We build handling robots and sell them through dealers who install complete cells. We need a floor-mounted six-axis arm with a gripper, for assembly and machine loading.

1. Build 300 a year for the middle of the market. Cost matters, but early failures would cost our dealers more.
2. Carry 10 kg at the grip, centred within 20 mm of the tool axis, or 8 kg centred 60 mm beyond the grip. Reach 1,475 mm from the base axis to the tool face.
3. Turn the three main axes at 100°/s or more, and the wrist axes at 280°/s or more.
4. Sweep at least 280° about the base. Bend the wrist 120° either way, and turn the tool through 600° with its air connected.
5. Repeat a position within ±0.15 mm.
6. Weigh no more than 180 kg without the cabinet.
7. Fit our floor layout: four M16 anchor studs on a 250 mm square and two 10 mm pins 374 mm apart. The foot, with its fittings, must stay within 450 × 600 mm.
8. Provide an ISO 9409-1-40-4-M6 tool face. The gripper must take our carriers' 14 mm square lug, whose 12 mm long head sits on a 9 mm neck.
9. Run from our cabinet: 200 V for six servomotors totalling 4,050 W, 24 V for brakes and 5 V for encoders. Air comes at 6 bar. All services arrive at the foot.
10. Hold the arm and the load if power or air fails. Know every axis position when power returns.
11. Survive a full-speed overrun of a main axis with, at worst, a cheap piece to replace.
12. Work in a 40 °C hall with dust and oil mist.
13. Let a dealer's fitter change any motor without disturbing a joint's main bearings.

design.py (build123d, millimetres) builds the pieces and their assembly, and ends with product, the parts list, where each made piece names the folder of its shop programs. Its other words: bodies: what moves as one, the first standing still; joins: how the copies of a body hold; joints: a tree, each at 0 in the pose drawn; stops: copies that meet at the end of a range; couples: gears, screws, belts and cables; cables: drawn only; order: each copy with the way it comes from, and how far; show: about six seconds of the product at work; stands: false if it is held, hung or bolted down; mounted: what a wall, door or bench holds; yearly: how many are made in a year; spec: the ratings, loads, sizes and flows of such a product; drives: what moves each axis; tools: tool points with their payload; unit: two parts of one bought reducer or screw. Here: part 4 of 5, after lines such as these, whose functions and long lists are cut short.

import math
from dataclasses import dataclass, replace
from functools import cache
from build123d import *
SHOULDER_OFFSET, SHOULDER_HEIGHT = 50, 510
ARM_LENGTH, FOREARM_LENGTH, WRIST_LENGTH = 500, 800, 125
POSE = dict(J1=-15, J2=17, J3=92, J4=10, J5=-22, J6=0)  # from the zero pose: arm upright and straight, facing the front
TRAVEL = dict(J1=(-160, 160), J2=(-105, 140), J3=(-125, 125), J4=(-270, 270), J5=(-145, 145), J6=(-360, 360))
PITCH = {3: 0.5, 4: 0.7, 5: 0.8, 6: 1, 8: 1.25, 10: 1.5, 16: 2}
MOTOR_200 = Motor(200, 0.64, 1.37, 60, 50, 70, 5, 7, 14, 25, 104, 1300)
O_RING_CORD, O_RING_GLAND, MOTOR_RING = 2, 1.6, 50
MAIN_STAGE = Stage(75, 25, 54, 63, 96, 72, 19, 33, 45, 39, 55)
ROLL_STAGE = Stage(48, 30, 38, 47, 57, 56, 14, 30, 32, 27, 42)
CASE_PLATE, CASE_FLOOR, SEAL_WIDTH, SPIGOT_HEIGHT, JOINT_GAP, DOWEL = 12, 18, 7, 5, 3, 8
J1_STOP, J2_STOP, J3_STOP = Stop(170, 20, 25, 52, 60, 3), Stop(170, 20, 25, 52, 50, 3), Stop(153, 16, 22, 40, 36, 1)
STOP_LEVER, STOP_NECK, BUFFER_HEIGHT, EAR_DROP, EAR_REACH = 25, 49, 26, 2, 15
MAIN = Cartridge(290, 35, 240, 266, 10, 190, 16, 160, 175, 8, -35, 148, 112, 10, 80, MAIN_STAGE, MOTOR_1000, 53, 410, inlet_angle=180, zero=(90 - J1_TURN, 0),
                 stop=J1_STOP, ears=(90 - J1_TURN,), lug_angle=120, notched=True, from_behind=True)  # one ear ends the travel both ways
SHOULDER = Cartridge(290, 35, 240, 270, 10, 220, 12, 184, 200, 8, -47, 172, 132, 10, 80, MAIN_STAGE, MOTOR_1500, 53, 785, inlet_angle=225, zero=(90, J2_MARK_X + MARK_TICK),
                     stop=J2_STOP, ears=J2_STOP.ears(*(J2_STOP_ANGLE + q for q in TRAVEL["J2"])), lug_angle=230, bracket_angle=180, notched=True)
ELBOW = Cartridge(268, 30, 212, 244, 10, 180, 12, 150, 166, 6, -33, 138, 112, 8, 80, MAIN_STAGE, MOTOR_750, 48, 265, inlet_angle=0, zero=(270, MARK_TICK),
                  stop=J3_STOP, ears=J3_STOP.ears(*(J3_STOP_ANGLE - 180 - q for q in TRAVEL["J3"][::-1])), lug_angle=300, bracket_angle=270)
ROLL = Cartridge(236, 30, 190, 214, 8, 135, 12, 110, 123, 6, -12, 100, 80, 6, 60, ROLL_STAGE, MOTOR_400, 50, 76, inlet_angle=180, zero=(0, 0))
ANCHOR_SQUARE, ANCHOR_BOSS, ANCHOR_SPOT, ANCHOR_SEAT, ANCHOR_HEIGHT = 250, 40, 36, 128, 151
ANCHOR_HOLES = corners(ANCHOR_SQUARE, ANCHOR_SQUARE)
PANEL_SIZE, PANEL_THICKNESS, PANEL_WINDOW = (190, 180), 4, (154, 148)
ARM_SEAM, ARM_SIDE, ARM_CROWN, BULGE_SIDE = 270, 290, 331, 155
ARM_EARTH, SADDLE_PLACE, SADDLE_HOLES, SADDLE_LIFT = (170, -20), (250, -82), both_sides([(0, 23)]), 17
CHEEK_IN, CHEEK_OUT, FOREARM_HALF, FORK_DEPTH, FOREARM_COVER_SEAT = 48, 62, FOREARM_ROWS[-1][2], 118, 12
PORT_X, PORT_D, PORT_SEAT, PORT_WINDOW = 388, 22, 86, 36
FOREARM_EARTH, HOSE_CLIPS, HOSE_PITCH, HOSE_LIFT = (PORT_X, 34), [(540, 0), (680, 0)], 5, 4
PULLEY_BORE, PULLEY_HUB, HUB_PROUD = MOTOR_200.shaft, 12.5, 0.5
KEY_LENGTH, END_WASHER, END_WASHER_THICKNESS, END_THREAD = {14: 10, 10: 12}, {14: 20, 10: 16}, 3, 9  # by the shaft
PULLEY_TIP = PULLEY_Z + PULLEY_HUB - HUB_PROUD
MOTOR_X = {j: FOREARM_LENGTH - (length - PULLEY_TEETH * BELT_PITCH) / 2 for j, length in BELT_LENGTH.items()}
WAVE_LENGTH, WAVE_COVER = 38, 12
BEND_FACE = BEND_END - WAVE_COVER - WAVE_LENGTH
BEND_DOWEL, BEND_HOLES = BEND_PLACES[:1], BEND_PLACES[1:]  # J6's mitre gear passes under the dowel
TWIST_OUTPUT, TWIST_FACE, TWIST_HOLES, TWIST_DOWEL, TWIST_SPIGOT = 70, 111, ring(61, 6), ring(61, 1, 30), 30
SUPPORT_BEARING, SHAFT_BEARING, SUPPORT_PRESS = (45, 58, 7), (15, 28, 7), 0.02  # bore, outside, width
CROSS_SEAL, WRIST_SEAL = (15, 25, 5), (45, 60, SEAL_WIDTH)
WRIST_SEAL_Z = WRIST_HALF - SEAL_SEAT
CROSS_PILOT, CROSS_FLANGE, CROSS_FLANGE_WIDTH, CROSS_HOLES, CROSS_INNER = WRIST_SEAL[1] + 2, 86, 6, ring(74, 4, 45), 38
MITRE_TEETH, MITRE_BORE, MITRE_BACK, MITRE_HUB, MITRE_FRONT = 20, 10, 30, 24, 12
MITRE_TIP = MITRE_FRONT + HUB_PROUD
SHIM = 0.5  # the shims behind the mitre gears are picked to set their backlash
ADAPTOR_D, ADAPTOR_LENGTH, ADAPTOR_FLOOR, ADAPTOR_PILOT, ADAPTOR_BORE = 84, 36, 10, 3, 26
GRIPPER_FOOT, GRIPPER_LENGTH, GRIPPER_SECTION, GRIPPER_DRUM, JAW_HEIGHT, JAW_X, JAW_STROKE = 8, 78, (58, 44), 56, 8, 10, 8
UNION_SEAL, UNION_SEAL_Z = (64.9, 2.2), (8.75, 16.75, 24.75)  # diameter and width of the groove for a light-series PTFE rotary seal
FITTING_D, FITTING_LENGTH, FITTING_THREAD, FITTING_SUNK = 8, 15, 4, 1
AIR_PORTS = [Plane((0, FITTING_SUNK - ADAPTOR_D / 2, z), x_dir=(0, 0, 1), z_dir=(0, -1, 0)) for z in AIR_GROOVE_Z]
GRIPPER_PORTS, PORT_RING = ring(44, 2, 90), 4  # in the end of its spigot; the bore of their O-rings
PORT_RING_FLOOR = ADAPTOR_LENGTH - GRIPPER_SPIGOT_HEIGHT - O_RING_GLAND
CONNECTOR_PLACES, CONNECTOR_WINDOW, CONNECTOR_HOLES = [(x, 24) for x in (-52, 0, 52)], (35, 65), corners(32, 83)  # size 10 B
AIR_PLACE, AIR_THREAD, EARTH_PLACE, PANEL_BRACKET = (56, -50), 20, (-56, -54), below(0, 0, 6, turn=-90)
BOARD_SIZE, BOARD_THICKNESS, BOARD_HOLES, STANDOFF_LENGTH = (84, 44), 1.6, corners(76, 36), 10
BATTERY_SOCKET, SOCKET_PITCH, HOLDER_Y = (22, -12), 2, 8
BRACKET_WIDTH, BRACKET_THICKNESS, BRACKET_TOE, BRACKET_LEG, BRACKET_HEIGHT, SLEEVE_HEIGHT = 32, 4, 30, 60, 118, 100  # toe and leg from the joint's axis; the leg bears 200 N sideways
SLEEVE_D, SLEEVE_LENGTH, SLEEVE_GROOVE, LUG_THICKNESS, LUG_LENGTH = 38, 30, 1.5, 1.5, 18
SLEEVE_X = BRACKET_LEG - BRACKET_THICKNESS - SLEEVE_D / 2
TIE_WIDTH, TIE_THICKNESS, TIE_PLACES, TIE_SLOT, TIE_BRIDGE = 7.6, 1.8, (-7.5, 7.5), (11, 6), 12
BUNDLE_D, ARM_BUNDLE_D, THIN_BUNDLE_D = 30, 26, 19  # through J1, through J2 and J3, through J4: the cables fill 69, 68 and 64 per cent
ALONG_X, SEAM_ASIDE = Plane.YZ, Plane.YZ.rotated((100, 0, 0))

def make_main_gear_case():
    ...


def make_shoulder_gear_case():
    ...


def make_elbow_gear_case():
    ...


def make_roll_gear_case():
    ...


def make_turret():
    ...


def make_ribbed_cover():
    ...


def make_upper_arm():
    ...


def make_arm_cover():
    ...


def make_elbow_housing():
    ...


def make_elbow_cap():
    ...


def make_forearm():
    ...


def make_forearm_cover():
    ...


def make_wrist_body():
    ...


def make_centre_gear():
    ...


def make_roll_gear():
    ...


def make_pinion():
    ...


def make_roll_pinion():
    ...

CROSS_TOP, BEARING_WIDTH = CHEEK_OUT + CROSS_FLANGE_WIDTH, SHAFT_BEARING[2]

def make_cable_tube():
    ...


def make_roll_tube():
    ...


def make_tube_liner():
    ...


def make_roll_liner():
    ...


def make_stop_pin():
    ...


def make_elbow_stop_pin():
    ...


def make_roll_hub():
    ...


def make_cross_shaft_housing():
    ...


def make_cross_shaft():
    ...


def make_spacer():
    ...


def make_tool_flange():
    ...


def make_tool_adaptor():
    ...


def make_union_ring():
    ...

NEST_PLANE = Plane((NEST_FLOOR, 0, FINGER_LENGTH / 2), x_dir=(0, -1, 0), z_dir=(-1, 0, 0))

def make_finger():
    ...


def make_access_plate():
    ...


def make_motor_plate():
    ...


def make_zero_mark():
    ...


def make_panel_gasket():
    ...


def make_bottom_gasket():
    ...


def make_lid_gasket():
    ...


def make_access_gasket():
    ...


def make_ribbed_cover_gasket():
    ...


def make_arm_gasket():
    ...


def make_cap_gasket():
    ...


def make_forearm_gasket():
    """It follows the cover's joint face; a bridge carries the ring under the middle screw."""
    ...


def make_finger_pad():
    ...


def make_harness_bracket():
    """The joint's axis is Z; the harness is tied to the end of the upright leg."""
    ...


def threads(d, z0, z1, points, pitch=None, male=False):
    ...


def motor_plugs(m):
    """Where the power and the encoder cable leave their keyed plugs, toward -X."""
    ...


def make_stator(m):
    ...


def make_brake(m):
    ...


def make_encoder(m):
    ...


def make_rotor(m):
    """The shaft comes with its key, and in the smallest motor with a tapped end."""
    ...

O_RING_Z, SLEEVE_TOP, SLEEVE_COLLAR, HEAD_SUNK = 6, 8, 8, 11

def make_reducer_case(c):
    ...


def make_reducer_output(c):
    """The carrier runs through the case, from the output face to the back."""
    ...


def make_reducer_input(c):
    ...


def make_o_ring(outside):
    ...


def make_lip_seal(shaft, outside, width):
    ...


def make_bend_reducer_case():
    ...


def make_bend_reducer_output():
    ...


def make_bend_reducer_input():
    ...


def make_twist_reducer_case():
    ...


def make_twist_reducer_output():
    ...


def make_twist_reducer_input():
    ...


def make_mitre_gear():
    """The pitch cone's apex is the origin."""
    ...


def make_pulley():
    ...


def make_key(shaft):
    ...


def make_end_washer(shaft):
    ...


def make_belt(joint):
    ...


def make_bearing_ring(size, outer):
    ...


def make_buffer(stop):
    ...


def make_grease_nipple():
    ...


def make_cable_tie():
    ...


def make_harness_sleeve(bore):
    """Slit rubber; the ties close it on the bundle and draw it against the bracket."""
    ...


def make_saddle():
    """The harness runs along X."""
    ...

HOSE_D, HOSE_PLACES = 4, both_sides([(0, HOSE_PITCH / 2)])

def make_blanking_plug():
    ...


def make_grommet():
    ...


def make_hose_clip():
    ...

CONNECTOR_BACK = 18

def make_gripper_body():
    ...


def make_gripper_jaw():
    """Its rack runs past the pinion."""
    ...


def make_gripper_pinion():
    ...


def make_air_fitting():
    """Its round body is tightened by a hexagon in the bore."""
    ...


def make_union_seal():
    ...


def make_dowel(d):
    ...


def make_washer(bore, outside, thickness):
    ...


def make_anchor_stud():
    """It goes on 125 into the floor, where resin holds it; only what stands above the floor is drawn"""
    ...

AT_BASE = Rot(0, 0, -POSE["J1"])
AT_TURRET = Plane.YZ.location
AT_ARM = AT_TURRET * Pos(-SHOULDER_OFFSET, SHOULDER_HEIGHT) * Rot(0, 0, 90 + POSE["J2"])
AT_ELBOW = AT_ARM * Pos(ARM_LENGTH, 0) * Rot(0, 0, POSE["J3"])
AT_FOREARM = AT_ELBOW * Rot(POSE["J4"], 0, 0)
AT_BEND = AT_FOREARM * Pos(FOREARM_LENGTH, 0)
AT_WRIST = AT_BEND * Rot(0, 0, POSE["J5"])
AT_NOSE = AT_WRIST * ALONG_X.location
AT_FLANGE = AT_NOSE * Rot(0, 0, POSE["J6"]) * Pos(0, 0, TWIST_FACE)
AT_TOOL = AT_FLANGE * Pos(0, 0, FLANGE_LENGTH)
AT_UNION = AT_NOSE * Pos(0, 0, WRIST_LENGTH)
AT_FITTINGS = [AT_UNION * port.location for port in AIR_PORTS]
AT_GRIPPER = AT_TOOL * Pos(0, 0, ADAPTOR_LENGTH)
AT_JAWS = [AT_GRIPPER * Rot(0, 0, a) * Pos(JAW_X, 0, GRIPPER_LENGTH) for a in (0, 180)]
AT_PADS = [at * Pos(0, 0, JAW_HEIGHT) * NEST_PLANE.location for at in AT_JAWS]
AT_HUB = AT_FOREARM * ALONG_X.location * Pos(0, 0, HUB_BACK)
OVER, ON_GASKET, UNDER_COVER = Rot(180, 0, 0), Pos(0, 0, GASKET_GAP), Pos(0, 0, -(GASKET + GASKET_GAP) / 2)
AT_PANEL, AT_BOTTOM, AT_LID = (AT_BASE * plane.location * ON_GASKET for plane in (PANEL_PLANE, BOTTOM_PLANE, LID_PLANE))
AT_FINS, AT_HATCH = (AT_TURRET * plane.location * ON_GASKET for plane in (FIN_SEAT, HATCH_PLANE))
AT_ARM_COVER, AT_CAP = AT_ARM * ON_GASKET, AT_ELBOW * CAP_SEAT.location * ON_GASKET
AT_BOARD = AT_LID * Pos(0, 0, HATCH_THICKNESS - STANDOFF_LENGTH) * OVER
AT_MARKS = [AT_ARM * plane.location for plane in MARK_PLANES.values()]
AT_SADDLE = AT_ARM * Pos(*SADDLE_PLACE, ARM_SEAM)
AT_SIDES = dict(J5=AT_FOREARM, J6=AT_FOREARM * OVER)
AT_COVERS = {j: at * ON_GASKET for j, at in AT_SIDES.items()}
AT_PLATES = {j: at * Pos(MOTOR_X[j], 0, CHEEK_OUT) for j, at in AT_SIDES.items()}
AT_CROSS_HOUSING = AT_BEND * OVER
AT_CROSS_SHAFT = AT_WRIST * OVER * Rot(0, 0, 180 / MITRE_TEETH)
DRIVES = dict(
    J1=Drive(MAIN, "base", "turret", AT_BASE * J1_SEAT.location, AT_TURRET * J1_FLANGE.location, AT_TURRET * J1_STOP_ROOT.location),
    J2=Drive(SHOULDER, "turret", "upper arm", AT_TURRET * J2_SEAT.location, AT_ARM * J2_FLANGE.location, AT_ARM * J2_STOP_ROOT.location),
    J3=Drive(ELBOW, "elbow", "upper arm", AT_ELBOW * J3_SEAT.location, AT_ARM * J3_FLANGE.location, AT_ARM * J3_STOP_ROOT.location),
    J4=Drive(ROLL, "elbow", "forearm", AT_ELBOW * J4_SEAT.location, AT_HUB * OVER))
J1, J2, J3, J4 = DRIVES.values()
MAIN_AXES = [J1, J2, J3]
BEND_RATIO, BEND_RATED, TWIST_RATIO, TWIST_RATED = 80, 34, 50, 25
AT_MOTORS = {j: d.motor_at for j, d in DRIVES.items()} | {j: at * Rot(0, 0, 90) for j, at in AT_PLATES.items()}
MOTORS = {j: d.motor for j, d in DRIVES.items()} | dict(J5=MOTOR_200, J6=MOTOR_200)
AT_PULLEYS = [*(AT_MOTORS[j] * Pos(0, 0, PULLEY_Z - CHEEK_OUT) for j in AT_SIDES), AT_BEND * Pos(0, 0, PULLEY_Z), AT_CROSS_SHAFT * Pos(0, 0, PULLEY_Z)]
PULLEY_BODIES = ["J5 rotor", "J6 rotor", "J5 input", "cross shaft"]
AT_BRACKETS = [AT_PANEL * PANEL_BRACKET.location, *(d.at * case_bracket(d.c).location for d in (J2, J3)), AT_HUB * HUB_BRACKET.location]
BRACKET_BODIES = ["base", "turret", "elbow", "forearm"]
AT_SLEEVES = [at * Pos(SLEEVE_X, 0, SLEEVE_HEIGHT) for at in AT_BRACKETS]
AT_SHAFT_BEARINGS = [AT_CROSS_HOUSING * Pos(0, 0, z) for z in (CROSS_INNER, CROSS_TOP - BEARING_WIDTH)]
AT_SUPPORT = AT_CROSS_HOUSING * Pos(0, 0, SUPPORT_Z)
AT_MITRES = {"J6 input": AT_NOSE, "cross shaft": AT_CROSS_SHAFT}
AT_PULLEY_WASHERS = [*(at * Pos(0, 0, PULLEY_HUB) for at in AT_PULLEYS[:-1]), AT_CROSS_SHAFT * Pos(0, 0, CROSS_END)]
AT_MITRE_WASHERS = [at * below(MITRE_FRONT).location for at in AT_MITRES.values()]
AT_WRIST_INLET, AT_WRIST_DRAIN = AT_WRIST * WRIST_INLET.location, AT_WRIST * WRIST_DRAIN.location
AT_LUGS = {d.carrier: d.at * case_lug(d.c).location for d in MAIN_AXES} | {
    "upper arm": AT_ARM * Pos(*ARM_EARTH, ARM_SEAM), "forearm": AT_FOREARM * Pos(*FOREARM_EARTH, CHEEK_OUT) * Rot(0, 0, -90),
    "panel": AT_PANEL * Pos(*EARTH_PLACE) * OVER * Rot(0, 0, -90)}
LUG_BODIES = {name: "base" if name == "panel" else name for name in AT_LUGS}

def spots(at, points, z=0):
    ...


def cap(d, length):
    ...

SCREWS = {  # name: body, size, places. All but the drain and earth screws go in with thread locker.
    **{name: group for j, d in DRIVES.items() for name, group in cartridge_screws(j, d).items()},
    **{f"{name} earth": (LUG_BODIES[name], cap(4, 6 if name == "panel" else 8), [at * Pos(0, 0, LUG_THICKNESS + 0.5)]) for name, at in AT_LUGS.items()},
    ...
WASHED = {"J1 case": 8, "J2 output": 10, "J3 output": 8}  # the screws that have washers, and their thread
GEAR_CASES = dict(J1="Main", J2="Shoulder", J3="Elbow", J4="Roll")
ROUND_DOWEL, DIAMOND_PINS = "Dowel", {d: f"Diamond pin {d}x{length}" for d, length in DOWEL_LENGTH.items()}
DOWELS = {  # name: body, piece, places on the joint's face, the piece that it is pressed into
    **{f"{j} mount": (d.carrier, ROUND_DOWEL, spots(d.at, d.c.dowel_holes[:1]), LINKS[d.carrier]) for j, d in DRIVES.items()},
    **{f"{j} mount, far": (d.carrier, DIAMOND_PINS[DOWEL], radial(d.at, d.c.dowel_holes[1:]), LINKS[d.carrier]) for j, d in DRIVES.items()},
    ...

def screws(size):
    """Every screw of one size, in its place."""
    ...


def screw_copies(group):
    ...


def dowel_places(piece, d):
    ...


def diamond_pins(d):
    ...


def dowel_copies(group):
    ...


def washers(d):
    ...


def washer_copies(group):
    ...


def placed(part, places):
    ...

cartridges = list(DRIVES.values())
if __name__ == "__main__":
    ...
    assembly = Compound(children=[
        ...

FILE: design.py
        *placed(make_anchor_stud(), spots(AT_BASE, ANCHOR_HOLES)),  # Anchor stud
        AT_TURRET * make_turret(),  # Turret-1
        AT_FINS * make_ribbed_cover(),  # Ribbed cover-1
        AT_HATCH * make_access_plate(),  # Access plate-1
        AT_ARM * make_upper_arm(),  # Upper arm-1
        AT_ARM_COVER * make_arm_cover(),  # Arm cover-1
        *placed(make_zero_mark(), AT_MARKS),  # Zero mark
        AT_ELBOW * make_elbow_housing(),  # Elbow housing-1
        AT_CAP * make_elbow_cap(),  # Elbow cap-1
        AT_HUB * make_roll_hub(),  # Roll hub-1
        AT_FOREARM * make_forearm(),  # Forearm-1
        *placed(make_forearm_cover(), AT_COVERS.values()),  # Forearm cover
        AT_COVERS["J5"] * Pos(PORT_X, 0, PORT_SEAT) * make_blanking_plug(),  # Blanking plug-1
        AT_COVERS["J6"] * Pos(PORT_X, 0, PORT_SEAT) * make_grommet(),  # Grommet-1
        *placed(make_hose_clip(), spots(AT_COVERS["J6"], HOSE_CLIPS, FOREARM_HALF)),  # Hose clip
        AT_PANEL * UNDER_COVER * make_panel_gasket(),  # Panel gasket-1
        AT_BOTTOM * UNDER_COVER * make_bottom_gasket(),  # Bottom gasket-1
        AT_LID * UNDER_COVER * make_lid_gasket(),  # Lid gasket-1
        AT_HATCH * UNDER_COVER * make_access_gasket(),  # Access gasket-1
        AT_FINS * UNDER_COVER * make_ribbed_cover_gasket(),  # Ribbed cover gasket-1
        AT_ARM_COVER * Pos(0, 0, ARM_SEAM) * UNDER_COVER * make_arm_gasket(),  # Arm gasket-1
        AT_CAP * UNDER_COVER * make_cap_gasket(),  # Cap gasket-1
        *placed(make_forearm_gasket(), [at * Pos(0, 0, CHEEK_OUT) * UNDER_COVER for at in AT_COVERS.values()]),  # Forearm gasket
        AT_WRIST * make_wrist_body(),  # Wrist body-1
        AT_FLANGE * make_tool_flange(),  # Tool flange-1
        J1.at * make_main_gear_case(),  # Main gear case-1
        J2.at * make_shoulder_gear_case(),  # Shoulder gear case-1
        J3.at * make_elbow_gear_case(),  # Elbow gear case-1
        J4.at * make_roll_gear_case(),  # Roll gear case-1
        J1.at * make_reducer_case(MAIN),  # Main reducer case-1
        J1.output * make_reducer_output(MAIN),  # Main reducer output-1
        J1.at * make_reducer_input(MAIN),  # Main reducer input-1
        J2.at * make_reducer_case(SHOULDER),  # Shoulder reducer case-1
        J2.output * make_reducer_output(SHOULDER),  # Shoulder reducer output-1
        J2.at * make_reducer_input(SHOULDER),  # Shoulder reducer input-1
        J3.at * make_reducer_case(ELBOW),  # Elbow reducer case-1
        J3.output * make_reducer_output(ELBOW),  # Elbow reducer output-1
        J3.at * make_reducer_input(ELBOW),  # Elbow reducer input-1
        J4.at * make_reducer_case(ROLL),  # Roll reducer case-1
        J4.output * make_reducer_output(ROLL),  # Roll reducer output-1
        J4.at * make_reducer_input(ROLL),  # Roll reducer input-1
        J1.at * Pos(0, 0, O_RING_Z) * make_o_ring(MAIN.pilot),  # Main sealing ring-1
        J2.at * Pos(0, 0, O_RING_Z) * make_o_ring(SHOULDER.pilot),  # Shoulder sealing ring-1
        J3.at * Pos(0, 0, O_RING_Z) * make_o_ring(ELBOW.pilot),  # Elbow sealing ring-1
        J4.at * Pos(0, 0, O_RING_Z) * make_o_ring(ROLL.pilot),  # Roll sealing ring-1
        *placed(make_o_ring(MOTOR_RING + 2 * O_RING_CORD), [d.motor_at * Pos(0, 0, d.c.motor_seal + O_RING_GLAND / 2) for d in cartridges]),  # Motor sealing ring
        *placed(make_washer(6.2, 10, 1), [d.drain for d in cartridges] + [AT_WRIST_DRAIN]),  # Drain washer
        *placed(make_centre_gear(), [J1.gear, J2.gear, J3.gear]),  # Centre gear
        J4.gear * make_roll_gear(),  # Roll gear-1
        *placed(make_pinion(), [J1.pinion, J2.pinion, J3.pinion]),  # Pinion
        J4.pinion * make_roll_pinion(),  # Roll pinion-1
        *placed(make_cable_tube(), [d.tube for d in MAIN_AXES]),  # Cable tube
        *placed(make_tube_liner(), [d.tube for d in MAIN_AXES]),  # Tube liner
        J4.tube * make_roll_tube(),  # Roll tube-1
        J4.tube * make_roll_liner(),  # Roll liner-1
        *placed(make_lip_seal(MAIN_STAGE.tube, MAIN_STAGE.seal, SEAL_WIDTH), [d.at * Pos(0, 0, d.c.seal_back) for d in MAIN_AXES]),  # Lip seal
        J4.at * Pos(0, 0, ROLL.seal_back) * make_lip_seal(ROLL_STAGE.tube, ROLL_STAGE.seal, SEAL_WIDTH),  # Roll lip seal-1
        AT_CROSS_HOUSING * Pos(0, 0, CROSS_INNER + BEARING_WIDTH + 1 + CROSS_SEAL[2]) * OVER * make_lip_seal(*CROSS_SEAL),  # Cross shaft seal-1
        AT_CROSS_HOUSING * Pos(0, 0, WRIST_SEAL_Z + SEAL_WIDTH) * OVER * make_lip_seal(*WRIST_SEAL),  # Wrist seal-1
        *placed(make_grease_nipple(), [d.inlet for d in cartridges] + [AT_WRIST_INLET]),  # Grease nipple
        *placed(make_dowel(DOWEL), dowel_places(ROUND_DOWEL, DOWEL)),  # Dowel
        *diamond_pins(8),  # Diamond pin 8x20
        *diamond_pins(6),  # Diamond pin 6x14
        *diamond_pins(4),  # Diamond pin 4x10
        *placed(make_stop_pin(), [J1.stop_pin, J2.stop_pin]),  # Stop pin
        *placed(make_buffer(J1_STOP), [J1.stop_pin, J2.stop_pin]),  # Buffer
        J3.stop_pin * make_elbow_stop_pin(),  # Elbow stop pin-1
        J3.stop_pin * make_buffer(J3_STOP),  # Elbow buffer-1
        *placed(make_harness_bracket(), AT_BRACKETS),  # Harness bracket
        *placed(make_cable_tie(), [at * Pos(0, 0, SLEEVE_HEIGHT + z) for at in AT_BRACKETS for z in TIE_PLACES]),  # Cable tie
        *placed(make_harness_sleeve(BUNDLE_D), AT_SLEEVES[:2]),  # Harness sleeve
        AT_SLEEVES[2] * make_harness_sleeve(ARM_BUNDLE_D),  # Elbow harness sleeve-1
        AT_SLEEVES[3] * make_harness_sleeve(THIN_BUNDLE_D),  # Thin harness sleeve-1
        AT_SADDLE * make_saddle(),  # Saddle-1
        J1.motor_at * make_stator(J1.motor),  # J1 stator-1
        J1.rotor * make_rotor(J1.motor),  # J1 rotor-1
        J1.motor_at * make_brake(J1.motor),  # J1 brake-1
        J1.motor_at * make_encoder(J1.motor),  # J1 encoder-1
        J2.motor_at * make_stator(J2.motor),  # J2 stator-1
        J2.rotor * make_rotor(J2.motor),  # J2 rotor-1
        J2.motor_at * make_brake(J2.motor),  # J2 brake-1
        J2.motor_at * make_encoder(J2.motor),  # J2 encoder-1
        J3.motor_at * make_stator(J3.motor),  # J3 stator-1

        J3.rotor * make_rotor(J3.motor),  # J3 rotor-1
        J3.motor_at * make_brake(J3.motor),  # J3 brake-1
        J3.motor_at * make_encoder(J3.motor),  # J3 encoder-1
        J4.motor_at * make_stator(J4.motor),  # J4 stator-1
        J4.rotor * make_rotor(J4.motor),  # J4 rotor-1
        J4.motor_at * make_brake(J4.motor),  # J4 brake-1
        J4.motor_at * make_encoder(J4.motor),  # J4 encoder-1
        *placed(make_stator(MOTOR_200), [AT_MOTORS[j] for j in AT_SIDES]),  # Wrist stator
        *placed(make_rotor(MOTOR_200), [AT_MOTORS[j] for j in AT_SIDES]),  # Wrist rotor
        *placed(make_brake(MOTOR_200), [AT_MOTORS[j] for j in AT_SIDES]),  # Wrist brake
        *placed(make_encoder(MOTOR_200), [AT_MOTORS[j] for j in AT_SIDES]),  # Wrist encoder
        *placed(make_motor_plate(), AT_PLATES.values()),  # Motor plate
        *placed(make_pulley(), AT_PULLEYS),  # Pulley
        AT_SIDES["J5"] * make_belt("J5"),  # J5 belt-1
        AT_SIDES["J6"] * make_belt("J6"),  # J6 belt-1
        AT_BEND * make_bend_reducer_case(),  # Bend reducer case-1
        AT_WRIST * make_bend_reducer_output(),  # Bend reducer output-1
        AT_BEND * make_bend_reducer_input(),  # Bend reducer input-1
        AT_NOSE * make_twist_reducer_case(),  # Twist reducer case-1
        AT_NOSE * Rot(0, 0, POSE["J6"]) * make_twist_reducer_output(),  # Twist reducer output-1
        AT_NOSE * make_twist_reducer_input(),  # Twist reducer input-1
        *placed(make_mitre_gear(), AT_MITRES.values()),  # Mitre gear
        *placed(make_washer(MITRE_BORE, 16, SHIM), [at * Pos(0, 0, MITRE_BACK) for at in AT_MITRES.values()]),  # Shim
        *placed(make_end_washer(MITRE_BORE), AT_MITRE_WASHERS),  # Mitre washer
        *placed(make_end_washer(PULLEY_BORE), AT_PULLEY_WASHERS),  # Pulley washer
        *placed(make_key(MITRE_BORE), AT_MITRES.values()),  # Mitre key
        AT_CROSS_SHAFT * make_key(PULLEY_BORE),  # Pulley key-1
        AT_CROSS_HOUSING * make_cross_shaft_housing(),  # Cross shaft housing-1
        AT_CROSS_SHAFT * make_cross_shaft(),  # Cross shaft-1
        AT_CROSS_SHAFT * make_spacer(),  # Spacer-1
        *placed(make_bearing_ring(SHAFT_BEARING, False), AT_SHAFT_BEARINGS),  # Shaft bearing inner ring
        *placed(make_bearing_ring(SHAFT_BEARING, True), AT_SHAFT_BEARINGS),  # Shaft bearing outer ring
        AT_SUPPORT * make_bearing_ring(SUPPORT_BEARING, False),  # Support bearing inner ring-1
        AT_SUPPORT * make_bearing_ring(SUPPORT_BEARING, True),  # Support bearing outer ring-1
        AT_TOOL * make_tool_adaptor(),  # Tool adaptor-1
        AT_UNION * make_union_ring(),  # Union ring-1
        *placed(make_union_seal(), [AT_UNION * Pos(0, 0, z) for z in UNION_SEAL_Z]),  # Union seal
        *placed(make_o_ring(PORT_RING + 2 * O_RING_CORD), spots(AT_TOOL, GRIPPER_PORTS, PORT_RING_FLOOR + O_RING_GLAND / 2)),  # Port sealing ring
        AT_GRIPPER * make_gripper_body(),  # Gripper body-1
        AT_GRIPPER * make_gripper_pinion(),  # Gripper pinion-1
        *placed(make_gripper_jaw(), AT_JAWS),  # Gripper jaw
        *placed(make_finger(), [at * Pos(0, 0, JAW_HEIGHT) for at in AT_JAWS]),  # Finger
        *placed(make_finger_pad(), AT_PADS),  # Finger pad
        *placed(make_air_fitting(), AT_FITTINGS),  # Air fitting
        *screws(cap(4, 6)),  # Cap screw M4x6
        *screws(cap(4, 8)),  # Cap screw M4x8
        *screws(cap(4, 12)),  # Cap screw M4x12
        *screws(cap(4, 16)),  # Cap screw M4x16
        *screws(cap(4, 20)),  # Cap screw M4x20
        *screws(cap(5, 12)),  # Cap screw M5x12
        *screws(cap(5, 16)),  # Cap screw M5x16
        *screws(cap(6, 10)),  # Cap screw M6x10
        *screws(cap(6, 16)),  # Cap screw M6x16
        *screws(cap(6, 20)),  # Cap screw M6x20
        *screws(cap(6, 25)),  # Cap screw M6x25
        *screws(cap(8, 10)),  # Cap screw M8x10
        *screws(cap(8, 20)),  # Cap screw M8x20
        *screws(cap(8, 25)),  # Cap screw M8x25
        *screws(cap(8, 35)),  # Cap screw M8x35
        *screws(cap(8, 100)),  # Cap screw M8x100
        *screws(cap(10, 35)),  # Cap screw M10x35
        *screws(cap(10, 80)),  # Cap screw M10x80
        *washers(8),  # Washer M8
        *washers(10),  # Washer M10
        *screws("ISO7380 M3x6"),  # Button screw M3x6
        *screws("ISO7380 M5x12"),  # Button screw M5x12
        *screws("ISO7380 M8x8"),  # Button screw M8x8
        *screws("ISO7380 M10x10"),  # Button screw M10x10
        *screws("ISO10642 M4x10"),  # Countersunk screw M4x10
        *screws("ISO4026 M4x6"),  # Set screw M4x6
        *screws("ISO4026 M4x10"),  # Set screw M4x10
    ])


# ================================================================ Harness
# Robot cable for 360 degrees of twist a metre, bent to three diameters at the least. One clamp in each link leaves 0.65 m free for J1 (245 degrees a metre),
# 0.57 m for J2 (245), 0.59 m for J3 (210) and, with a loop in the elbow and a turn in the forearm, 0.79 m for J4 (345).
POWER_D, SIGNAL_D, EARTH_D, BEND_R, WIRE_BEND_R = dict(J1=10, J2=11.5, J3=10, J4=8.5, J5=8.5, J6=8.5), 5, 2.5, 18, 8


def point(at, x=0, y=0, z=0):
    return (at * Pos(x, y, z)).position


def way(at, x=0, y=0, z=1):
    return (point(at, x, y, z) - at.position).normalized()


def cable(d, finish, route):
    """A cable along corners (body, point, and a bend radius if it isn't the usual one)."""
    legs = [(b[1] - a[1]).normalized() for a, b in zip(route, route[1:])]
    through = [[route[0][0], route[0][1], legs[0]]]
    for (body, corner, *radius), come, go in zip(route[1:], legs, legs[1:]):
        reach = (radius or [max(BEND_R, 3 * d + 0.5)])[0] * math.tan(math.radians(come.get_angle(go)) / 2)
        through += [[body, corner - come * reach, come], [body, corner + go * reach, go]] if reach > 1 else [[body, corner, go]]
    return {"d": d, "finish": finish, "through": through + [[route[-1][0], route[-1][1], legs[-1]]]}


def run(body, at, *points):
    return [(body, point(at, *p)) for p in points]


DUCT_Z, SADDLE_Z, LOOP_X, LOOP_Z = 298, ARM_SEAM + SADDLE_LIFT, 72, -105
COIL = [(275, 0, 0), (305, -35, -50), (335, 45, -65), (335, 50, 50), (262, -20, 58), (270, -SLEEVE_X, 0)]
TRUNK_BEND_R = 45, 39, 32
TRUNK = [  # the corners of the bundle's middle, in three stretches between which it thins out
    [*run("base", AT_SLEEVES[0], (0, 0, -45)), ("base", Vector(0, 0, AT_SLEEVES[0].position.Z)),
     *run("turret", AT_TURRET, (0, 365, 0), (-SHOULDER_OFFSET, 382, -100)), *run("turret", AT_SLEEVES[1], (0, 0, 65), (0, 0, -36))],
    [*run("turret", J2.back, (0, 0, 18)), *run("upper arm", AT_ARM, (0, 0, DUCT_Z)), *run("upper arm", AT_SADDLE, (-60, 0, SADDLE_LIFT), (60, 0, SADDLE_LIFT)),
     *run("upper arm", AT_ARM, (ARM_LENGTH, 0, SADDLE_Z + 6)), *run("elbow", J3.back, (0, 0, 39)), *run("elbow", AT_SLEEVES[2], (0, 0, -35)), *run("elbow", AT_ELBOW, (0, SLEEVE_X, LOOP_Z))],
    [*run("elbow", AT_ELBOW, (LOOP_X, SLEEVE_X, LOOP_Z), (LOOP_X, 0, 0)), *run("forearm", AT_FOREARM, *COIL), *run("forearm", AT_SLEEVES[3], (0, 0, 34))]]
CLAMPED = {"panel": 0, "turret": 4, "upper arm": 8, "elbow": 12, "forearm": 21}  # the corner before each clamp
LAY = dict(  # places across the bundle, stretch by stretch: of each motor's cable and its encoder's. Where they fan out, they settle round one another
    J2=([(7, 6)], [(12, -1)]),
    J3=([(-9, 4), (-6.5, 4.5)], [(-1, 3.5), (0.5, 1.5)]),
    J4=([(-2, 10.5), (2, 8.5)], [(-0.5, -1.5), (5.5, 2.5)]),
    J5=([(5, -5.5), (7, -4.5), (5, -1)], [(-5, -11), (0, -5), (0.5, 4.5)]),
    J6=([(-9, -5.5), (-7, -5), (-5, 0)], [(0, -12.5), (-0.5, -10), (-2, -6.5)]),
    hoses=([(11.5, -5.5), (10.5, 1), (5, 5.5)], [(4.5, -12), (4, -10), (2.5, -7)]),
    earth=([(4, 13), (8, 8.5), (2, 8)], [(-13.5, -0.5), (-11, -0.5), (-5.5, 6)]))


def strand(places):
    """One cable's own corners beside the trunk, as far as it has places."""
    corners_ = [(*corner, stretch) for stretch, part in enumerate(TRUNK) for corner in part]
    legs = [(b[1] - a[1]).normalized() for a, b in zip(corners_, corners_[1:])]
    across, route = [way(AT_SLEEVES[0], 1, 0, 0), way(AT_SLEEVES[0], 0, 1, 0)], []
    for (body, corner, stretch), come, go in zip(corners_, legs[:1] + legs, legs + legs[-1:]):
        if stretch == len(places):
            break
        (x, y), mitre, inward = places[stretch], (come + go).normalized(), go - come * go.dot(come)
        aside = across[0] * x + across[1] * y
        route.append((body, corner + aside - come * (aside.dot(mitre) / come.dot(mitre)), TRUNK_BEND_R[stretch] - aside.dot(inward) / max(inward.length, 0.01)))
        across = [v - mitre * 2 * v.dot(mitre) for v in across]
    return route


def in_bundle(places, beyond=0):
    """A strand that joins the bundle at its first corner, and turns off so far beyond the last corner of its stretch."""
    first, *middle, (body, last, _) = strand(places)
    ahead = (last - middle[-1][1]).normalized()
    return [first[:2], *middle, (body, last + ahead * (beyond + ahead.dot(TRUNK[len(places) - 1][-1][1] - last)))]


def to_plug(joint, k, body, *corners_):
    """The last corners of a motor cable, in the motor's own axes as seen from its plug."""
    at, plug = AT_MOTORS[joint], motor_plugs(MOTORS[joint])[k]
    return [(body, point(at, *(plug + Vector(c)))) for c in (*corners_, (0, 0, 0))]


def from_panel(x, y, depth=CONNECTOR_BACK):
    """From a contact behind the panel."""
    return [("base", point(AT_PANEL, x, y, PANEL_THICKNESS - depth - clear)) for clear in (0, 30)]


def contact(n, encoder):
    """J1's cables don't join the bundle, and take the top contacts."""
    x, y = CONNECTOR_PLACES[2 if encoder else n // 3]
    return x, y + ((2.5 - n) * 9 if encoder else (16, -16, 0)[n % 3])


def motor_cables():
    cables = []
    for n, joint in enumerate(MOTORS):
        for k, (d, finish) in enumerate(((POWER_D[joint], "black rubber"), (SIGNAL_D, "blue plastic"))):
            route = from_panel(*contact(n, k))
            if joint == "J1":
                route += [("base", point(AT_BASE, 52 - 22 * k, 110, 116)), *to_plug(joint, k, "base", (-40 - 30 * k, 0, 0))]
            elif joint == "J2":
                route += in_bundle(LAY[joint][k], 18 - 18 * k) + to_plug(joint, k, "turret", (-100 + 30 * k, 26 - 26 * k, 150 + 34 * k), (-50 - 40 * k, 0, 0))
            elif joint == "J3":
                route += in_bundle(LAY[joint][k], -12 * k) + to_plug(joint, k, "elbow", *([(-26, 0, 0)] if k else [(-46, 0, -74), (-46, 0, 0)]))
            elif joint == "J4":
                route += in_bundle(LAY[joint][k], -12 * k) + to_plug(joint, k, "elbow", (-30, 56, 0), (-30, 0, 0))
            else:
                route += in_bundle(LAY[joint][k], 6 - 6 * k) + to_plug(joint, k, "forearm", (-32, MOTOR_X[joint] - (480 if joint == "J5" else 420), 0), (-32, 0, 0))
            cables.append(cable(d, finish, route))
    return cables


# From the last clip to the union ring each hose stands in a free bow beside the far cover, which follows J5. J6 doesn't move it
BOW_X, BOW_OUT, BOW_R = 30, 140, 55


def air_lines():
    lines, side = [], AT_COVERS["J6"]
    for k, (port, fitting) in enumerate(zip(AIR_PORTS, AT_FITTINGS)):
        y, out = HOSE_PITCH * (0.5 - k), BOW_OUT + k * HOSE_PITCH
        route = from_panel(AIR_PLACE[0] - 2 * y, AIR_PLACE[1], 14) + in_bundle(LAY["hoses"][k])
        route += [("forearm", point(side, PORT_X, y, 45)), ("forearm", point(side, PORT_X, y, FOREARM_HALF + 20), 14),
                  ("forearm", point(side, HOSE_CLIPS[0][0] - 40, y, FOREARM_HALF + HOSE_LIFT)), ("forearm", point(side, HOSE_CLIPS[-1][0] + 30, y, FOREARM_HALF + HOSE_LIFT), BOW_R),
                  *[("wrist", point(AT_WRIST, x, aside, -out), BOW_R) for x, aside in ((BOW_X, -y), (WRIST_LENGTH + port.origin.Z, 0))], ("wrist", point(fitting, z=FITTING_LENGTH))]
        lines.append(cable(HOSE_D, "black plastic", route))
    return lines


def from_lug(link, height):
    """Out of the lug's barrel, and away from the face that it is screwed to."""
    return [(LUG_BODIES[link], point(AT_LUGS[link], x, 0, z), WIRE_BEND_R) for x, z in ((LUG_LENGTH, 2), (LUG_LENGTH + 10, 2), (LUG_LENGTH + 10, height))]


def earth_wires():
    """From the power connectors to base and panel, and on from link to link, through the clamps at both ends of each joint."""
    heights = {"panel": (68, None), "turret": (165, 68), "upper arm": (36, 36), "elbow": (72, 138), "forearm": (None, -20)}  # of the wire that leaves and the one that arrives
    (x, y), (u, v), _ = CONNECTOR_PLACES
    routes = [from_panel(x, y + 26) + from_lug("base", 50)[::-1], [(*corner, WIRE_BEND_R) for corner in from_panel(u + 9, v - 26)] + from_lug("panel", 36)[::-1]]
    for k, (first, last) in enumerate(zip(heights, list(heights)[1:])):
        own = strand(LAY["earth"][k % 2])[CLAMPED[first]: CLAMPED[last] + 2]
        routes.append([*from_lug(first, heights[first][0]), (*own[0][:2], WIRE_BEND_R), *own[1:-1], (*own[-1][:2], WIRE_BEND_R), *from_lug(last, heights[last][1])[::-1]])
    return [cable(EARTH_D, "green plastic", route) for route in routes]


def battery_leads():
    """A twin lead from the board's socket joins each encoder cable behind its connector. Its loop lets the lid come out by a hand's length."""
    leads = []
    for n in range(len(MOTORS)):
        along = (n - 2.5) * SOCKET_PITCH
        loop = [point(AT_BOARD, BATTERY_SOCKET[0] + along, BATTERY_SOCKET[1], z) for z in (BOARD_THICKNESS + 8, 26)] + [point(AT_BASE, x, 150, 160 + along) for x in (60, -60)]
        leads.append(cable(SOCKET_PITCH, "red plastic", [("base", p, WIRE_BEND_R) for p in loop] + from_panel(*contact(n, True))[::-1]))
    return leads


# ================================================================ The product
def made(name, material, finish):
    return {name: {"folder": name.lower().replace(" ", "_"), "material": material, "finish": finish}}


def bought(name, what, finish, material, grams, **more):
    return {name: {"bought": what, "finish": finish, "material": material, "grams": grams, **more}}


def motor_pieces(name, m):
    what = f"AC servomotor 200 V {m.watts} W, {m.torque} N m, with oil seal, 24 V brake of {m.brake} N m and absolute encoder"
    shares = dict(stator=0.56, rotor=0.24, brake=0.16, encoder=0.04)
    pieces = {f"{name} {part}": {"bought": what, "finish": dict(rotor="steel", encoder="red plastic").get(part, "black paint"), "material": "steel", "grams": round(m.grams * share)} for part, share in shares.items()}
    if m is MOTOR_200:
        pieces[f"{name} rotor"]["threads"] = threads(4, m.shaft_length, m.shaft_length - END_THREAD, [(0, 0)])
    return pieces


def reducer_pieces(name, what, grams, output_threads, input_threads=(), case_threads=()):
    """grams: of case, output and input."""
    return (bought(f"{name} reducer case", what, "blackened steel", "steel", grams[0], threads=list(case_threads))
            | bought(f"{name} reducer output", what, "steel", "steel", grams[1], threads=output_threads)
            | bought(f"{name} reducer input", what, "steel", "steel", grams[2], threads=list(input_threads)))


def hollow_reducer(name, c, what, grams):
    drain = [{"male": False, "d": 6, "pitch": PITCH[6], "from": c.drain.origin, "to": c.drain.offset(-11).origin}]
    case = threads(c.case_screw, CASE_PLATE, CASE_PLATE + c.reducer_flange, c.case_holes) if c.from_behind else []
    output = [] if c.from_behind else threads(c.output_screw, c.face, c.face - 21, c.output_holes)
    return reducer_pieces(name, what, grams, output, threads(4, c.gear_top, c.gear_top + 11, c.stage.gear_holes), case + drain)


def cycloidal_reducer(name, c, peak, tilting, grams):
    what = f"hollow cycloidal reducer {c.ratio}:1, {c.rated} N m rated, {peak} peak, with angular-contact bearings for a tilting moment of {tilting} N m, output seal and grease outlet"
    return hollow_reducer(name, c, what, grams)


def gasket_pieces():
    return {k: v for name in ("Panel gasket", "Bottom gasket", "Lid gasket", "Access gasket", "Ribbed cover gasket", "Arm gasket", "Cap gasket", "Forearm gasket", "Finger pad")
            for k, v in made(name, "rubber NBR", "black rubber").items()}


def copies(name, first, last=None):
    return [f"{name}-{k}" for k in range(first, (last or first) + 1)]


def motor_copy(joint, part):
    return f"Wrist {part}-{int(joint[1]) - 4}" if joint in AT_SIDES else f"{joint} {part}-1"


def motor_copies(joint, parts=("stator", "brake", "encoder")):
    return [motor_copy(joint, part) for part in parts]


def drive_copies(joint):
    """The names of a cartridge's pieces."""
    n, size = int(joint[1]), GEAR_CASES[joint]
    shared = dict(gear="Roll gear-1", pinion="Roll pinion-1", tube="Roll tube-1", liner="Roll liner-1", seal="Roll lip seal-1") if joint == "J4" else dict(
        gear=f"Centre gear-{n}", pinion=f"Pinion-{n}", tube=f"Cable tube-{n}", liner=f"Tube liner-{n}", seal=f"Lip seal-{n}")
    return shared | dict(housing=f"{size} gear case-1", ring=f"{size} sealing ring-1", motor_ring=f"Motor sealing ring-{n}", nipple=f"Grease nipple-{n}", washer=f"Drain washer-{n}") | {
        part: f"{size} reducer {part}-1" for part in ("case", "output", "input")}


NAMES = {joint: drive_copies(joint) for joint in DRIVES}
STOPS = dict(J1=("Stop pin-1", "Buffer-1"), J2=("Stop pin-2", "Buffer-2"), J3=("Elbow stop pin-1", "Elbow buffer-1"))
LUGS = {name: [f"Earth lug-{k}", f"Toothed washer-{k}"] for k, name in enumerate(AT_LUGS, 1)}
SLEEVE_COPIES = dict(enumerate(("Harness sleeve-1", "Harness sleeve-2", "Elbow harness sleeve-1", "Thin harness sleeve-1"), 1))
TIE_COPIES = {k: copies("Cable tie", 2 * k - 1, 2 * k) for k in SLEEVE_COPIES}


def bodies():
    found = {
        "base": [],
        "turret": ["Turret-1", "Ribbed cover-1", "Ribbed cover gasket-1", "Access plate-1", "Access gasket-1"],
        "upper arm": ["Upper arm-1", "Arm cover-1", "Arm gasket-1", *copies("Zero mark", 1, 2), "Saddle-1"],
        "elbow": ["Elbow housing-1", "Elbow cap-1", "Cap gasket-1"],
        "forearm": ["Forearm-1", "Roll hub-1", *copies("Forearm cover", 1, 2), *copies("Forearm gasket", 1, 2), "Blanking plug-1", "Grommet-1", *copies("Hose clip", 1, 2), *copies("Motor plate", 1, 2),
                    *motor_copies("J5"), *motor_copies("J6"), "J5 belt-1", "J6 belt-1",
                    "Bend reducer case-1", "Cross shaft housing-1", "Cross shaft seal-1", "Support bearing inner ring-1", *copies("Shaft bearing outer ring", 1, 2)],
        "wrist": ["Wrist body-1", "Bend reducer output-1", "Twist reducer case-1", "Support bearing outer ring-1", "Wrist seal-1", "Grease nipple-5", "Drain washer-5",
                  "Union ring-1", *copies("Union seal", 1, 3), *copies("Air fitting", 1, 2)],
        "flange": ["Tool flange-1", "Twist reducer output-1", "Tool adaptor-1", "Gripper body-1", *copies("Port sealing ring", 1, 2)],
        "gripper pinion": ["Gripper pinion-1"], **{f"jaw {k}": [f"Gripper jaw-{k}", f"Finger-{k}", f"Finger pad-{k}"] for k in (1, 2)},
        "J5 rotor": ["Wrist rotor-1"], "J5 input": ["Bend reducer input-1"], "J6 rotor": ["Wrist rotor-2"], "J6 input": ["Twist reducer input-1"],
        "cross shaft": ["Cross shaft-1", "Spacer-1", "Pulley key-1", *copies("Shaft bearing inner ring", 1, 2)],
    }
    for k, body in enumerate(PULLEY_BODIES, 1):
        found[body] += [f"Pulley-{k}", f"Pulley washer-{k}"]
    for k, body in enumerate(AT_MITRES, 1):
        found[body] += [f"Mitre gear-{k}", f"Shim-{k}", f"Mitre key-{k}", f"Mitre washer-{k}"]
    for j, d in DRIVES.items():
        n = NAMES[j]
        found[d.carrier] += [n["housing"], n["case"], n["ring"], n["seal"], n["motor_ring"], n["nipple"], n["washer"], *motor_copies(j)]
        found[d.link] += [n["output"], n["tube"], n["liner"], *STOPS.get(j, ())]
        found |= {f"{j} input": [n["input"], n["gear"]], f"{j} rotor": [motor_copy(j, "rotor"), n["pinion"]]}
    for group, (body, *_) in DOWELS.items():
        found[body] += dowel_copies(group)
    for k, body in enumerate(BRACKET_BODIES, 1):
        found[body] += [f"Harness bracket-{k}", *TIE_COPIES[k], SLEEVE_COPIES[k]]
    for name, body in LUG_BODIES.items():
        found[body] += LUGS[name]
    for group, (body, _, _) in SCREWS.items():
        found[body] += screw_copies(group) + (washer_copies(group) if group in WASHED else [])
    return found


def hinge(name, on_body, moves, at, sense=1):
    travel = {"range": [limit - POSE[name] for limit in TRAVEL[name]]} if name in TRAVEL else {}
    return {"name": name, "type": "hinge", "on": on_body, "moves": moves, "at": at.position, "axis": way(at) * sense, **travel}


def drive(joint, ratio, reducer, efficiency, peak, speed, **more):
    """Rated for the lesser of what the motor gives through its gearing and what the reducer bears."""
    rated = min(math.floor(MOTORS[joint].torque * ratio * efficiency / 5) * 5, reducer)
    return {"joint": joint, "by": motor_copies(joint, ("stator", "rotor")), "rated": rated, "peak": peak, "speed": speed, "brake": True, **more}


def cartridge_drive(joint, efficiency, peak, speed):
    c = DRIVES[joint].c
    return drive(joint, c.ratio * c.stage.teeth / c.stage.pinion_teeth, c.rated, efficiency, peak, speed)


def put(names, at=None, travel=60, sense=1):
    return {"put": [names] if isinstance(names, str) else list(names)} | ({"from": way(at) * sense, "travel": travel} if at else {})


def screw_in(*groups, travel=None):
    steps = []
    for g in groups:
        _, size, places = SCREWS[g]
        steps += [put(washer_copies(g), places[0], 20)] if g in WASHED else []
        steps.append(put(screw_copies(g), places[0], travel or int(size.split("x")[1]) + 3))
    return steps


def dowel_in(*groups):
    return [put(dowel_copies(g), DOWELS[g][2][0], 30) for g in groups]


def group(name, *steps):
    return {"group": name, "steps": list(steps)}


def fit_bracket(k):
    return [put(f"Harness bracket-{k}", AT_BRACKETS[k - 1], 30), *screw_in(f"bracket {k}")]


def fit_stop(j):
    return [put(copy, DRIVES[j].stop_pin, 60) for copy in STOPS[j]]


def fit_cover(gasket_, cover, at, screws_, travel=30):
    return [put(gasket_, at, travel), put(cover, at, travel), *screw_in(screws_)]


def fit_lug(name):
    return [*[put(copy, AT_LUGS[name], 20) for copy in LUGS[name]], *screw_in(f"{name} earth")]


def tie_harness(*brackets):
    return [{"put": [SLEEVE_COPIES[k] for k in brackets], "in_place": "opened"}, {"put": [tie for k in brackets for tie in TIE_COPIES[k]], "in_place": "tied"}]


def fit_gear(j):
    return [put(NAMES[j]["gear"], DRIVES[j].at, 110, -1), *screw_in(f"{j} gear")]


def reducer_group(j, *more):
    d, n = DRIVES[j], NAMES[j]
    return group(f"{j} reducer", put([n["case"], n["output"], n["input"]]), put(n["tube"], d.at, 140), put(n["liner"], d.at, 140), {"put": [n["ring"]], "in_place": "opened"}, *more)


def open_case(j):
    d, n = DRIVES[j], NAMES[j]
    return [put(n["housing"]), *dowel_in(f"{j} case"), put(n["nipple"], d.inlet, 20), *(fit_lug(d.carrier) if d.c.lug_angle else [])]


def close_case(j):
    """Once the reducer is in."""
    d, n = DRIVES[j], NAMES[j]
    return [*screw_in(f"{j} case"), put(n["seal"], d.back, 40), put(n["washer"], d.drain, 60), *screw_in(f"{j} drain", travel=70),
            group(f"{j} motor", put(motor_copies(j, ("stator", "rotor", "brake", "encoder"))), put(n["pinion"], d.at), *screw_in(f"{j} pinion")),
            put(n["motor_ring"], d.back, 20), put(f"@{j} motor", d.back, 200), *screw_in(f"{j} motor", travel=d.motor.length + 20)]


def cartridge_steps(j, *more):
    return [reducer_group(j, *fit_gear(j)), group(f"{j} cartridge", *open_case(j), put(f"@{j} reducer", DRIVES[j].at, 140), *close_case(j), *more)]


def fit_cartridge(j):
    d = DRIVES[j]
    return [*dowel_in(f"{j} mount", f"{j} mount, far"), put(f"@{j} cartridge", d.at, d.motor.length - d.c.motor_face + 20), *screw_in(f"{j} mount")]


def fit_pulley(k):
    at = AT_PULLEYS[k - 1]
    return [put(f"Pulley-{k}", at, 40), put(f"Pulley washer-{k}", at, 20), *screw_in(f"pulley end {k}", f"pulley {k}")]


def fit_mitre(k, at):
    return [put(f"Shim-{k}", at, 40, -1), put(f"Mitre key-{k}", at * ALONG_X.location, 30), put(f"Mitre gear-{k}", at, 40, -1), put(f"Mitre washer-{k}", at, 20, -1), *screw_in(f"mitre end {k}")]


def wrist_motor_steps(k, j):
    """The belt is laid over its pulleys with the plate slid in, and tensioned before the plate's screws are tightened"""
    at = AT_SIDES[j]
    return [group(f"{j} motor", put(motor_copies(j, ("stator", "rotor", "brake", "encoder"))), put(f"Motor plate-{k}", at), *screw_in(f"{j} motor", travel=MOTOR_200.length + 20), *fit_pulley(k)),
            put(f"@{j} motor", at, 160), *screw_in(f"{j} plate"), {"put": [f"{j} belt-1"], "in_place": "wound"}]


def bearing(name, k):
    return [f"{name} bearing inner ring-{k}", f"{name} bearing outer ring-{k}"]

def order():
    return [
        reducer_group("J1"), *cartridge_steps("J2", *fit_bracket(2)), *cartridge_steps("J3", *fit_bracket(3)), *cartridge_steps("J4"),
        group("turret", put("Turret-1"), *fit_stop("J1"), *screw_in("turret plug 0", "turret plug 1", "turret plug 2", "hoist plug 0", "hoist plug 1"),
              *dowel_in("J1 output"), put("@J1 reducer", J1.seat), *screw_in("J1 output"), *fit_gear("J1")),
        group("J1 cartridge", *open_case("J1")),
        put("Base-1"), *screw_in("base stud 0", "base stud 1", "base stud 2"), *fit_cartridge("J1"), put("@turret", J1.at, 140), *close_case("J1"), *fit_cartridge("J2"),
        group("upper arm", put("Upper arm-1"), *fit_stop("J2"), *fit_stop("J3"), *dowel_in("J2 output", "J3 output"), *fit_lug("upper arm"), put(copies("Zero mark", 1, 2), AT_MARKS[0], 20), *screw_in("zero marks", "land plug")),
        put("@upper arm", J2.at), *screw_in("J2 output"),
        group("roll hub", put("Roll hub-1"), *dowel_in("J4 output")),
        group("elbow", put("Elbow housing-1"), *fit_cartridge("J3"), *fit_cartridge("J4"), put("@roll hub", J4.at), *screw_in("J4 output"), *fit_bracket(4)),
        put("@elbow", J3.at, 60, -1), *screw_in("J3 output"),
        # The bearings are pressed with a flat punch that bears on both rings.
        group("bare cross shaft", put("Cross shaft-1"), put(bearing("Shaft", 1), AT_CROSS_HOUSING, 70), *fit_mitre(2, AT_CROSS_SHAFT)),
        group("cross shaft", put("Cross shaft housing-1"), put("Cross shaft seal-1", AT_CROSS_HOUSING, 40, -1), put("@bare cross shaft", AT_CROSS_HOUSING, 80, -1),
              put(bearing("Shaft", 2), AT_CROSS_HOUSING, 40), put("Spacer-1", AT_CROSS_HOUSING, 40), put("Pulley key-1", AT_CROSS_SHAFT * ALONG_X.location, 50), *fit_pulley(4)),
        group("J6 reducer", put([f"Twist reducer {part}-1" for part in ("case", "output", "input")]), *fit_mitre(1, AT_NOSE)),
        group("wrist", put("Wrist body-1"), put("Grease nipple-5", AT_WRIST_INLET, 20), put("Drain washer-5", AT_WRIST_DRAIN, 20), *screw_in("wrist drain"), *dowel_in("J5 output", "J6 case")),
        group("tool flange", put("Tool flange-1"), *dowel_in("J6 output", "tool")),
        group("forearm", put("Forearm-1"), *dowel_in("forearm root"), {"put": ["@wrist"], "from": way(AT_BEND, 1, 0, 0), "travel": 150}, *dowel_in("J5 case"),
              put([f"Bend reducer {part}-1" for part in ("case", "output", "input")], AT_BEND), *screw_in("J5 case", "J5 output"), *fit_pulley(3),
              put(bearing("Support", 1), AT_CROSS_HOUSING, 50), put("Wrist seal-1", AT_CROSS_HOUSING, 50),
              put("@cross shaft", AT_CROSS_HOUSING, 100), *screw_in("cross housing"), put("@J6 reducer", AT_NOSE, 110), *screw_in("J6 case"), put("@tool flange", AT_NOSE, 30), *screw_in("J6 output"),
              *wrist_motor_steps(1, "J5"), *wrist_motor_steps(2, "J6"), *fit_lug("forearm")),
        # The harness is made up on the panel and drawn through the joints with bare crimped contacts; the plug shells go on afterwards.
        # Each clamp lies behind a cover of its link; the forearm's stands on the roll hub, and is tied before the forearm goes on.
        group("panel", put("Connector panel-1"), put(copies("Connector", 1, 3), AT_PANEL, 40), *screw_in("connectors"), put("Air inlet-1", AT_PANEL, 30),
              put("Air inlet nut-1", AT_PANEL, 30, -1), *fit_lug("panel"), *fit_bracket(1), *tie_harness(1)),
        *fit_cover("Panel gasket-1", "@panel", AT_PANEL, "panel", 130), *tie_harness(2, 3, 4), put("Saddle-1", AT_SADDLE, 30), *screw_in("saddle"),
        put("@forearm", J4.at, 130), *screw_in("forearm root", travel=FOREARM_LENGTH - 80),
        group("battery", put("Battery lid-1"), put(copies("Standoff", 1, 4), AT_LID, 20), put("Battery board-1", AT_BOARD, 30), *screw_in("board")),
        *fit_cover("Lid gasket-1", "@battery", AT_LID, "battery lid", 50), *fit_cover("Bottom gasket-1", "Bottom plate-1", AT_BOTTOM, "bottom plate"),
        *fit_cover("Ribbed cover gasket-1", "Ribbed cover-1", AT_FINS, "ribbed cover", 80), *fit_cover("Access gasket-1", "Access plate-1", AT_HATCH, "access plate"),
        *fit_cover("Arm gasket-1", "Arm cover-1", AT_ARM, "arm cover", 60), *fit_cover("Cap gasket-1", "Elbow cap-1", AT_CAP, "elbow cap"),
        *[step for k, (j, at) in enumerate(AT_COVERS.items(), 1) for step in fit_cover(f"Forearm gasket-{k}", f"Forearm cover-{k}", at, f"{j} cover", 60)],
        put("Blanking plug-1", AT_SIDES["J5"], 20), put(["Grommet-1", *copies("Hose clip", 1, 2)], AT_SIDES["J6"], 20),
        put(copies("Anchor stud", 1, 4), AT_BASE, ANCHOR_HEIGHT + 10, -1),
        *[{"put": [f"Anchor {part}-{k}"], "path": [[0, 0, 30], way(AT_BASE, math.copysign(1, x), 0, 0) * 120]} for part in ("washer", "nut") for k, (x, _) in enumerate(ANCHOR_HOLES, 1)],
        group("union ring", put("Union ring-1"), {"put": copies("Union seal", 1, 3), "in_place": "opened"}, put(copies("Air fitting", 1, 2), AT_FITTINGS[0], 20), *screw_in("union plug 0", "union plug 1")),
        group("tool adaptor", put("Tool adaptor-1"), *dowel_in("gripper"), put("@union ring", AT_TOOL, 40, -1)),
        put("@tool adaptor", AT_TOOL), *screw_in("adaptor", travel=ADAPTOR_LENGTH + 15), put(copies("Port sealing ring", 1, 2), AT_TOOL, 20),
        put(["Gripper body-1", "Gripper pinion-1", *copies("Gripper jaw", 1, 2)], AT_TOOL), *screw_in("gripper", travel=GRIPPER_LENGTH + 30),
        *[step for k, at in enumerate(AT_PADS, 1) for step in (group(f"finger {k}", put(f"Finger-{k}"), put(f"Finger pad-{k}", at, 20)), put(f"@finger {k}", AT_TOOL, 30), *screw_in(f"finger {k}"))],
    ]


CAST, CREAM, GEAR_STEEL = "aluminium A356", "#f1eee2 paint", "case-hardening steel 16MnCr5"
GRIPPER = "parallel gripper: pneumatic cylinder of 40 with racks and pinion, 6 bar, 16 mm stroke, 630 N, jaw guides for 15 N m, with pressure-holding pilot check valve and hose-free ports in its foot"
SHAFT_BEARING_NAME = "ball bearing 6902-2RS C3, 15x28x7"
# Load diagram: 10 kg with its centre of gravity as far out as the middle of the grip, 132 beyond the flange, and within 20 of J6's axis. That is
# 25 N m about J5, and the same moment holds further out: 8 kg at 60 beyond the grip, which is as far as this hand is rated.
TOOL_POINT, PAYLOAD = point(AT_GRIPPER, z=GRIPPER_LENGTH + JAW_HEIGHT + NEST_PLANE.origin.Z), 10

product = {
    "name": "Six-axis handling robot, 10 kg",
    "yearly": 300,
    "pieces": {
        **made("Base", CAST, "black paint"), **made("Elbow gear case", CAST, "#2b2b2d paint"), **made("Wrist body", CAST, "#7d8083 paint"),
        **{k: v for name in ("Turret", "Ribbed cover", "Upper arm", "Arm cover", "Elbow housing", "Elbow cap", "Forearm", "Forearm cover", "Main gear case", "Shoulder gear case", "Roll gear case") for k, v in made(name, CAST, CREAM).items()},
        **{k: v for name in ("Centre gear", "Roll gear", "Pinion", "Roll pinion") for k, v in made(name, GEAR_STEEL, "steel").items()},
        **{k: v for name in ("Cable tube", "Roll tube", "Cross shaft housing", "Spacer") for k, v in made(name, "steel C45", "blackened steel").items()},
        **made("Stop pin", "structural steel S355", "blackened steel"), **made("Elbow stop pin", "structural steel S355", "blackened steel"),
        **made("Tube liner", "acetal (POM)", "white plastic"), **made("Roll liner", "acetal (POM)", "white plastic"), **gasket_pieces(),
        **made("Bottom plate", "aluminium 5052-H32", "black paint"), **made("Battery lid", "aluminium 5052-H32", "black paint"),
        **made("Cross shaft", "alloy steel 42CrMo4", "steel"), **made("Tool flange", "alloy steel 42CrMo4", "blackened steel"),
        **made("Roll hub", "aluminium 6061-T6", "black anodise"), **made("Tool adaptor", "aluminium 6061-T6", "black anodise"), **made("Finger", "aluminium 6061-T6", "aluminium"),
        **made("Connector panel", "mild steel S235", "#23242b paint"), **made("Motor plate", "mild steel S235", "zinc steel"), **made("Harness bracket", "mild steel S235", "zinc steel"),
        **made("Access plate", "aluminium 5052-H32", CREAM), **made("Zero mark", "aluminium 5052-H32", "aluminium"), **made("Battery board", "FR4", "green plastic"),
        **motor_pieces("J1", J1.motor), **motor_pieces("J2", J2.motor), **motor_pieces("J3", J3.motor), **motor_pieces("J4", J4.motor), **motor_pieces("Wrist", MOTOR_200),
        **cycloidal_reducer("Main", MAIN, 1030, 1850, (1700, 7200, 900)), **cycloidal_reducer("Shoulder", SHOULDER, 1960, 2850, (1850, 12600, 1150)), **cycloidal_reducer("Elbow", ELBOW, 660, 980, (1300, 5800, 900)),
        **hollow_reducer("Roll", ROLL, f"hollow strain wave reducer size 32, {ROLL.ratio}:1, {ROLL.rated} N m, with crossed-roller bearing, output seal and grease outlet", (750, 2100, 350)),
        **reducer_pieces("Bend", f"sealed strain wave reducer size 20, {BEND_RATIO}:1, {BEND_RATED} N m, {WAVE_LENGTH + WAVE_COVER} long, with crossed-roller bearing and keyed input shaft in two bearings", (620, 560, 200),
                         threads(5, BEND_FACE, BEND_FACE + 12, BEND_HOLES), threads(4, PULLEY_TIP, PULLEY_TIP - END_THREAD, [(0, 0)])),
        **reducer_pieces("Twist", f"sealed strain wave reducer size 20, {TWIST_RATIO}:1, {TWIST_RATED} N m, with crossed-roller bearing and keyed input shaft", (480, 550, 120),
                         threads(4, TWIST_FACE, TWIST_FACE - 9, TWIST_HOLES), threads(4, MITRE_TIP, MITRE_TIP + END_THREAD, [(0, 0)])),
        **{f"{name} sealing ring": {"bought": f"ORING {c.pilot - 2 * O_RING_CORD}x{O_RING_CORD}"} for name, c in zip(GEAR_CASES.values(), (d.c for d in DRIVES.values()))},
        "Motor sealing ring": {"bought": f"ORING {MOTOR_RING}x{O_RING_CORD}"}, **bought("Drain washer", "copper sealing ring DIN 7603 A 6x10x1", "copper", "copper", 0.4),
        **bought("Lip seal", "rotary shaft seal 45x55x7 NBR", "black rubber", "rubber NBR", 9), **bought("Roll lip seal", "rotary shaft seal 32x42x7 NBR", "black rubber", "rubber NBR", 7),
        **bought("Cross shaft seal", "rotary shaft seal 15x25x5 NBR", "black rubber", "rubber NBR", 3), **bought("Wrist seal", "rotary shaft seal 45x60x7 NBR", "black rubber", "rubber NBR", 14),
        **bought("Grease nipple", "grease nipple DIN 71412 A M6", "zinc steel", "steel", 4, threads=threads(6, 0, -6, [(0, 0)], male=True)),
        **{k: v for name, stop, grams in (("Buffer", J1_STOP, 30), ("Elbow buffer", J3_STOP, 19))
           for k, v in bought(name, f"polyurethane bush {stop.neck}x{2 * stop.neck}x{BUFFER_HEIGHT}, 95 Shore A", "black plastic", "TPU", grams).items()},
        **{k: v for name, d, grams in (("Harness sleeve", BUNDLE_D, 12), ("Elbow harness sleeve", ARM_BUNDLE_D, 18), ("Thin harness sleeve", THIN_BUNDLE_D, 26))
           for k, v in bought(name, f"slit rubber cable sleeve with two tie grooves, for a {d} mm bundle", "black rubber", "rubber EPDM", grams).items()},
        **bought("Saddle", f"rubber-lined saddle clamp for a {ARM_BUNDLE_D} mm bundle", "zinc steel", "steel", 18),
        **bought("Shim", "shim ring DIN 988 10x16x0.5", "steel", "steel", 0.5), **bought("Hose clip", "self-adhesive clip for two 4 mm tubes", "white plastic", "PA6", 1.2),
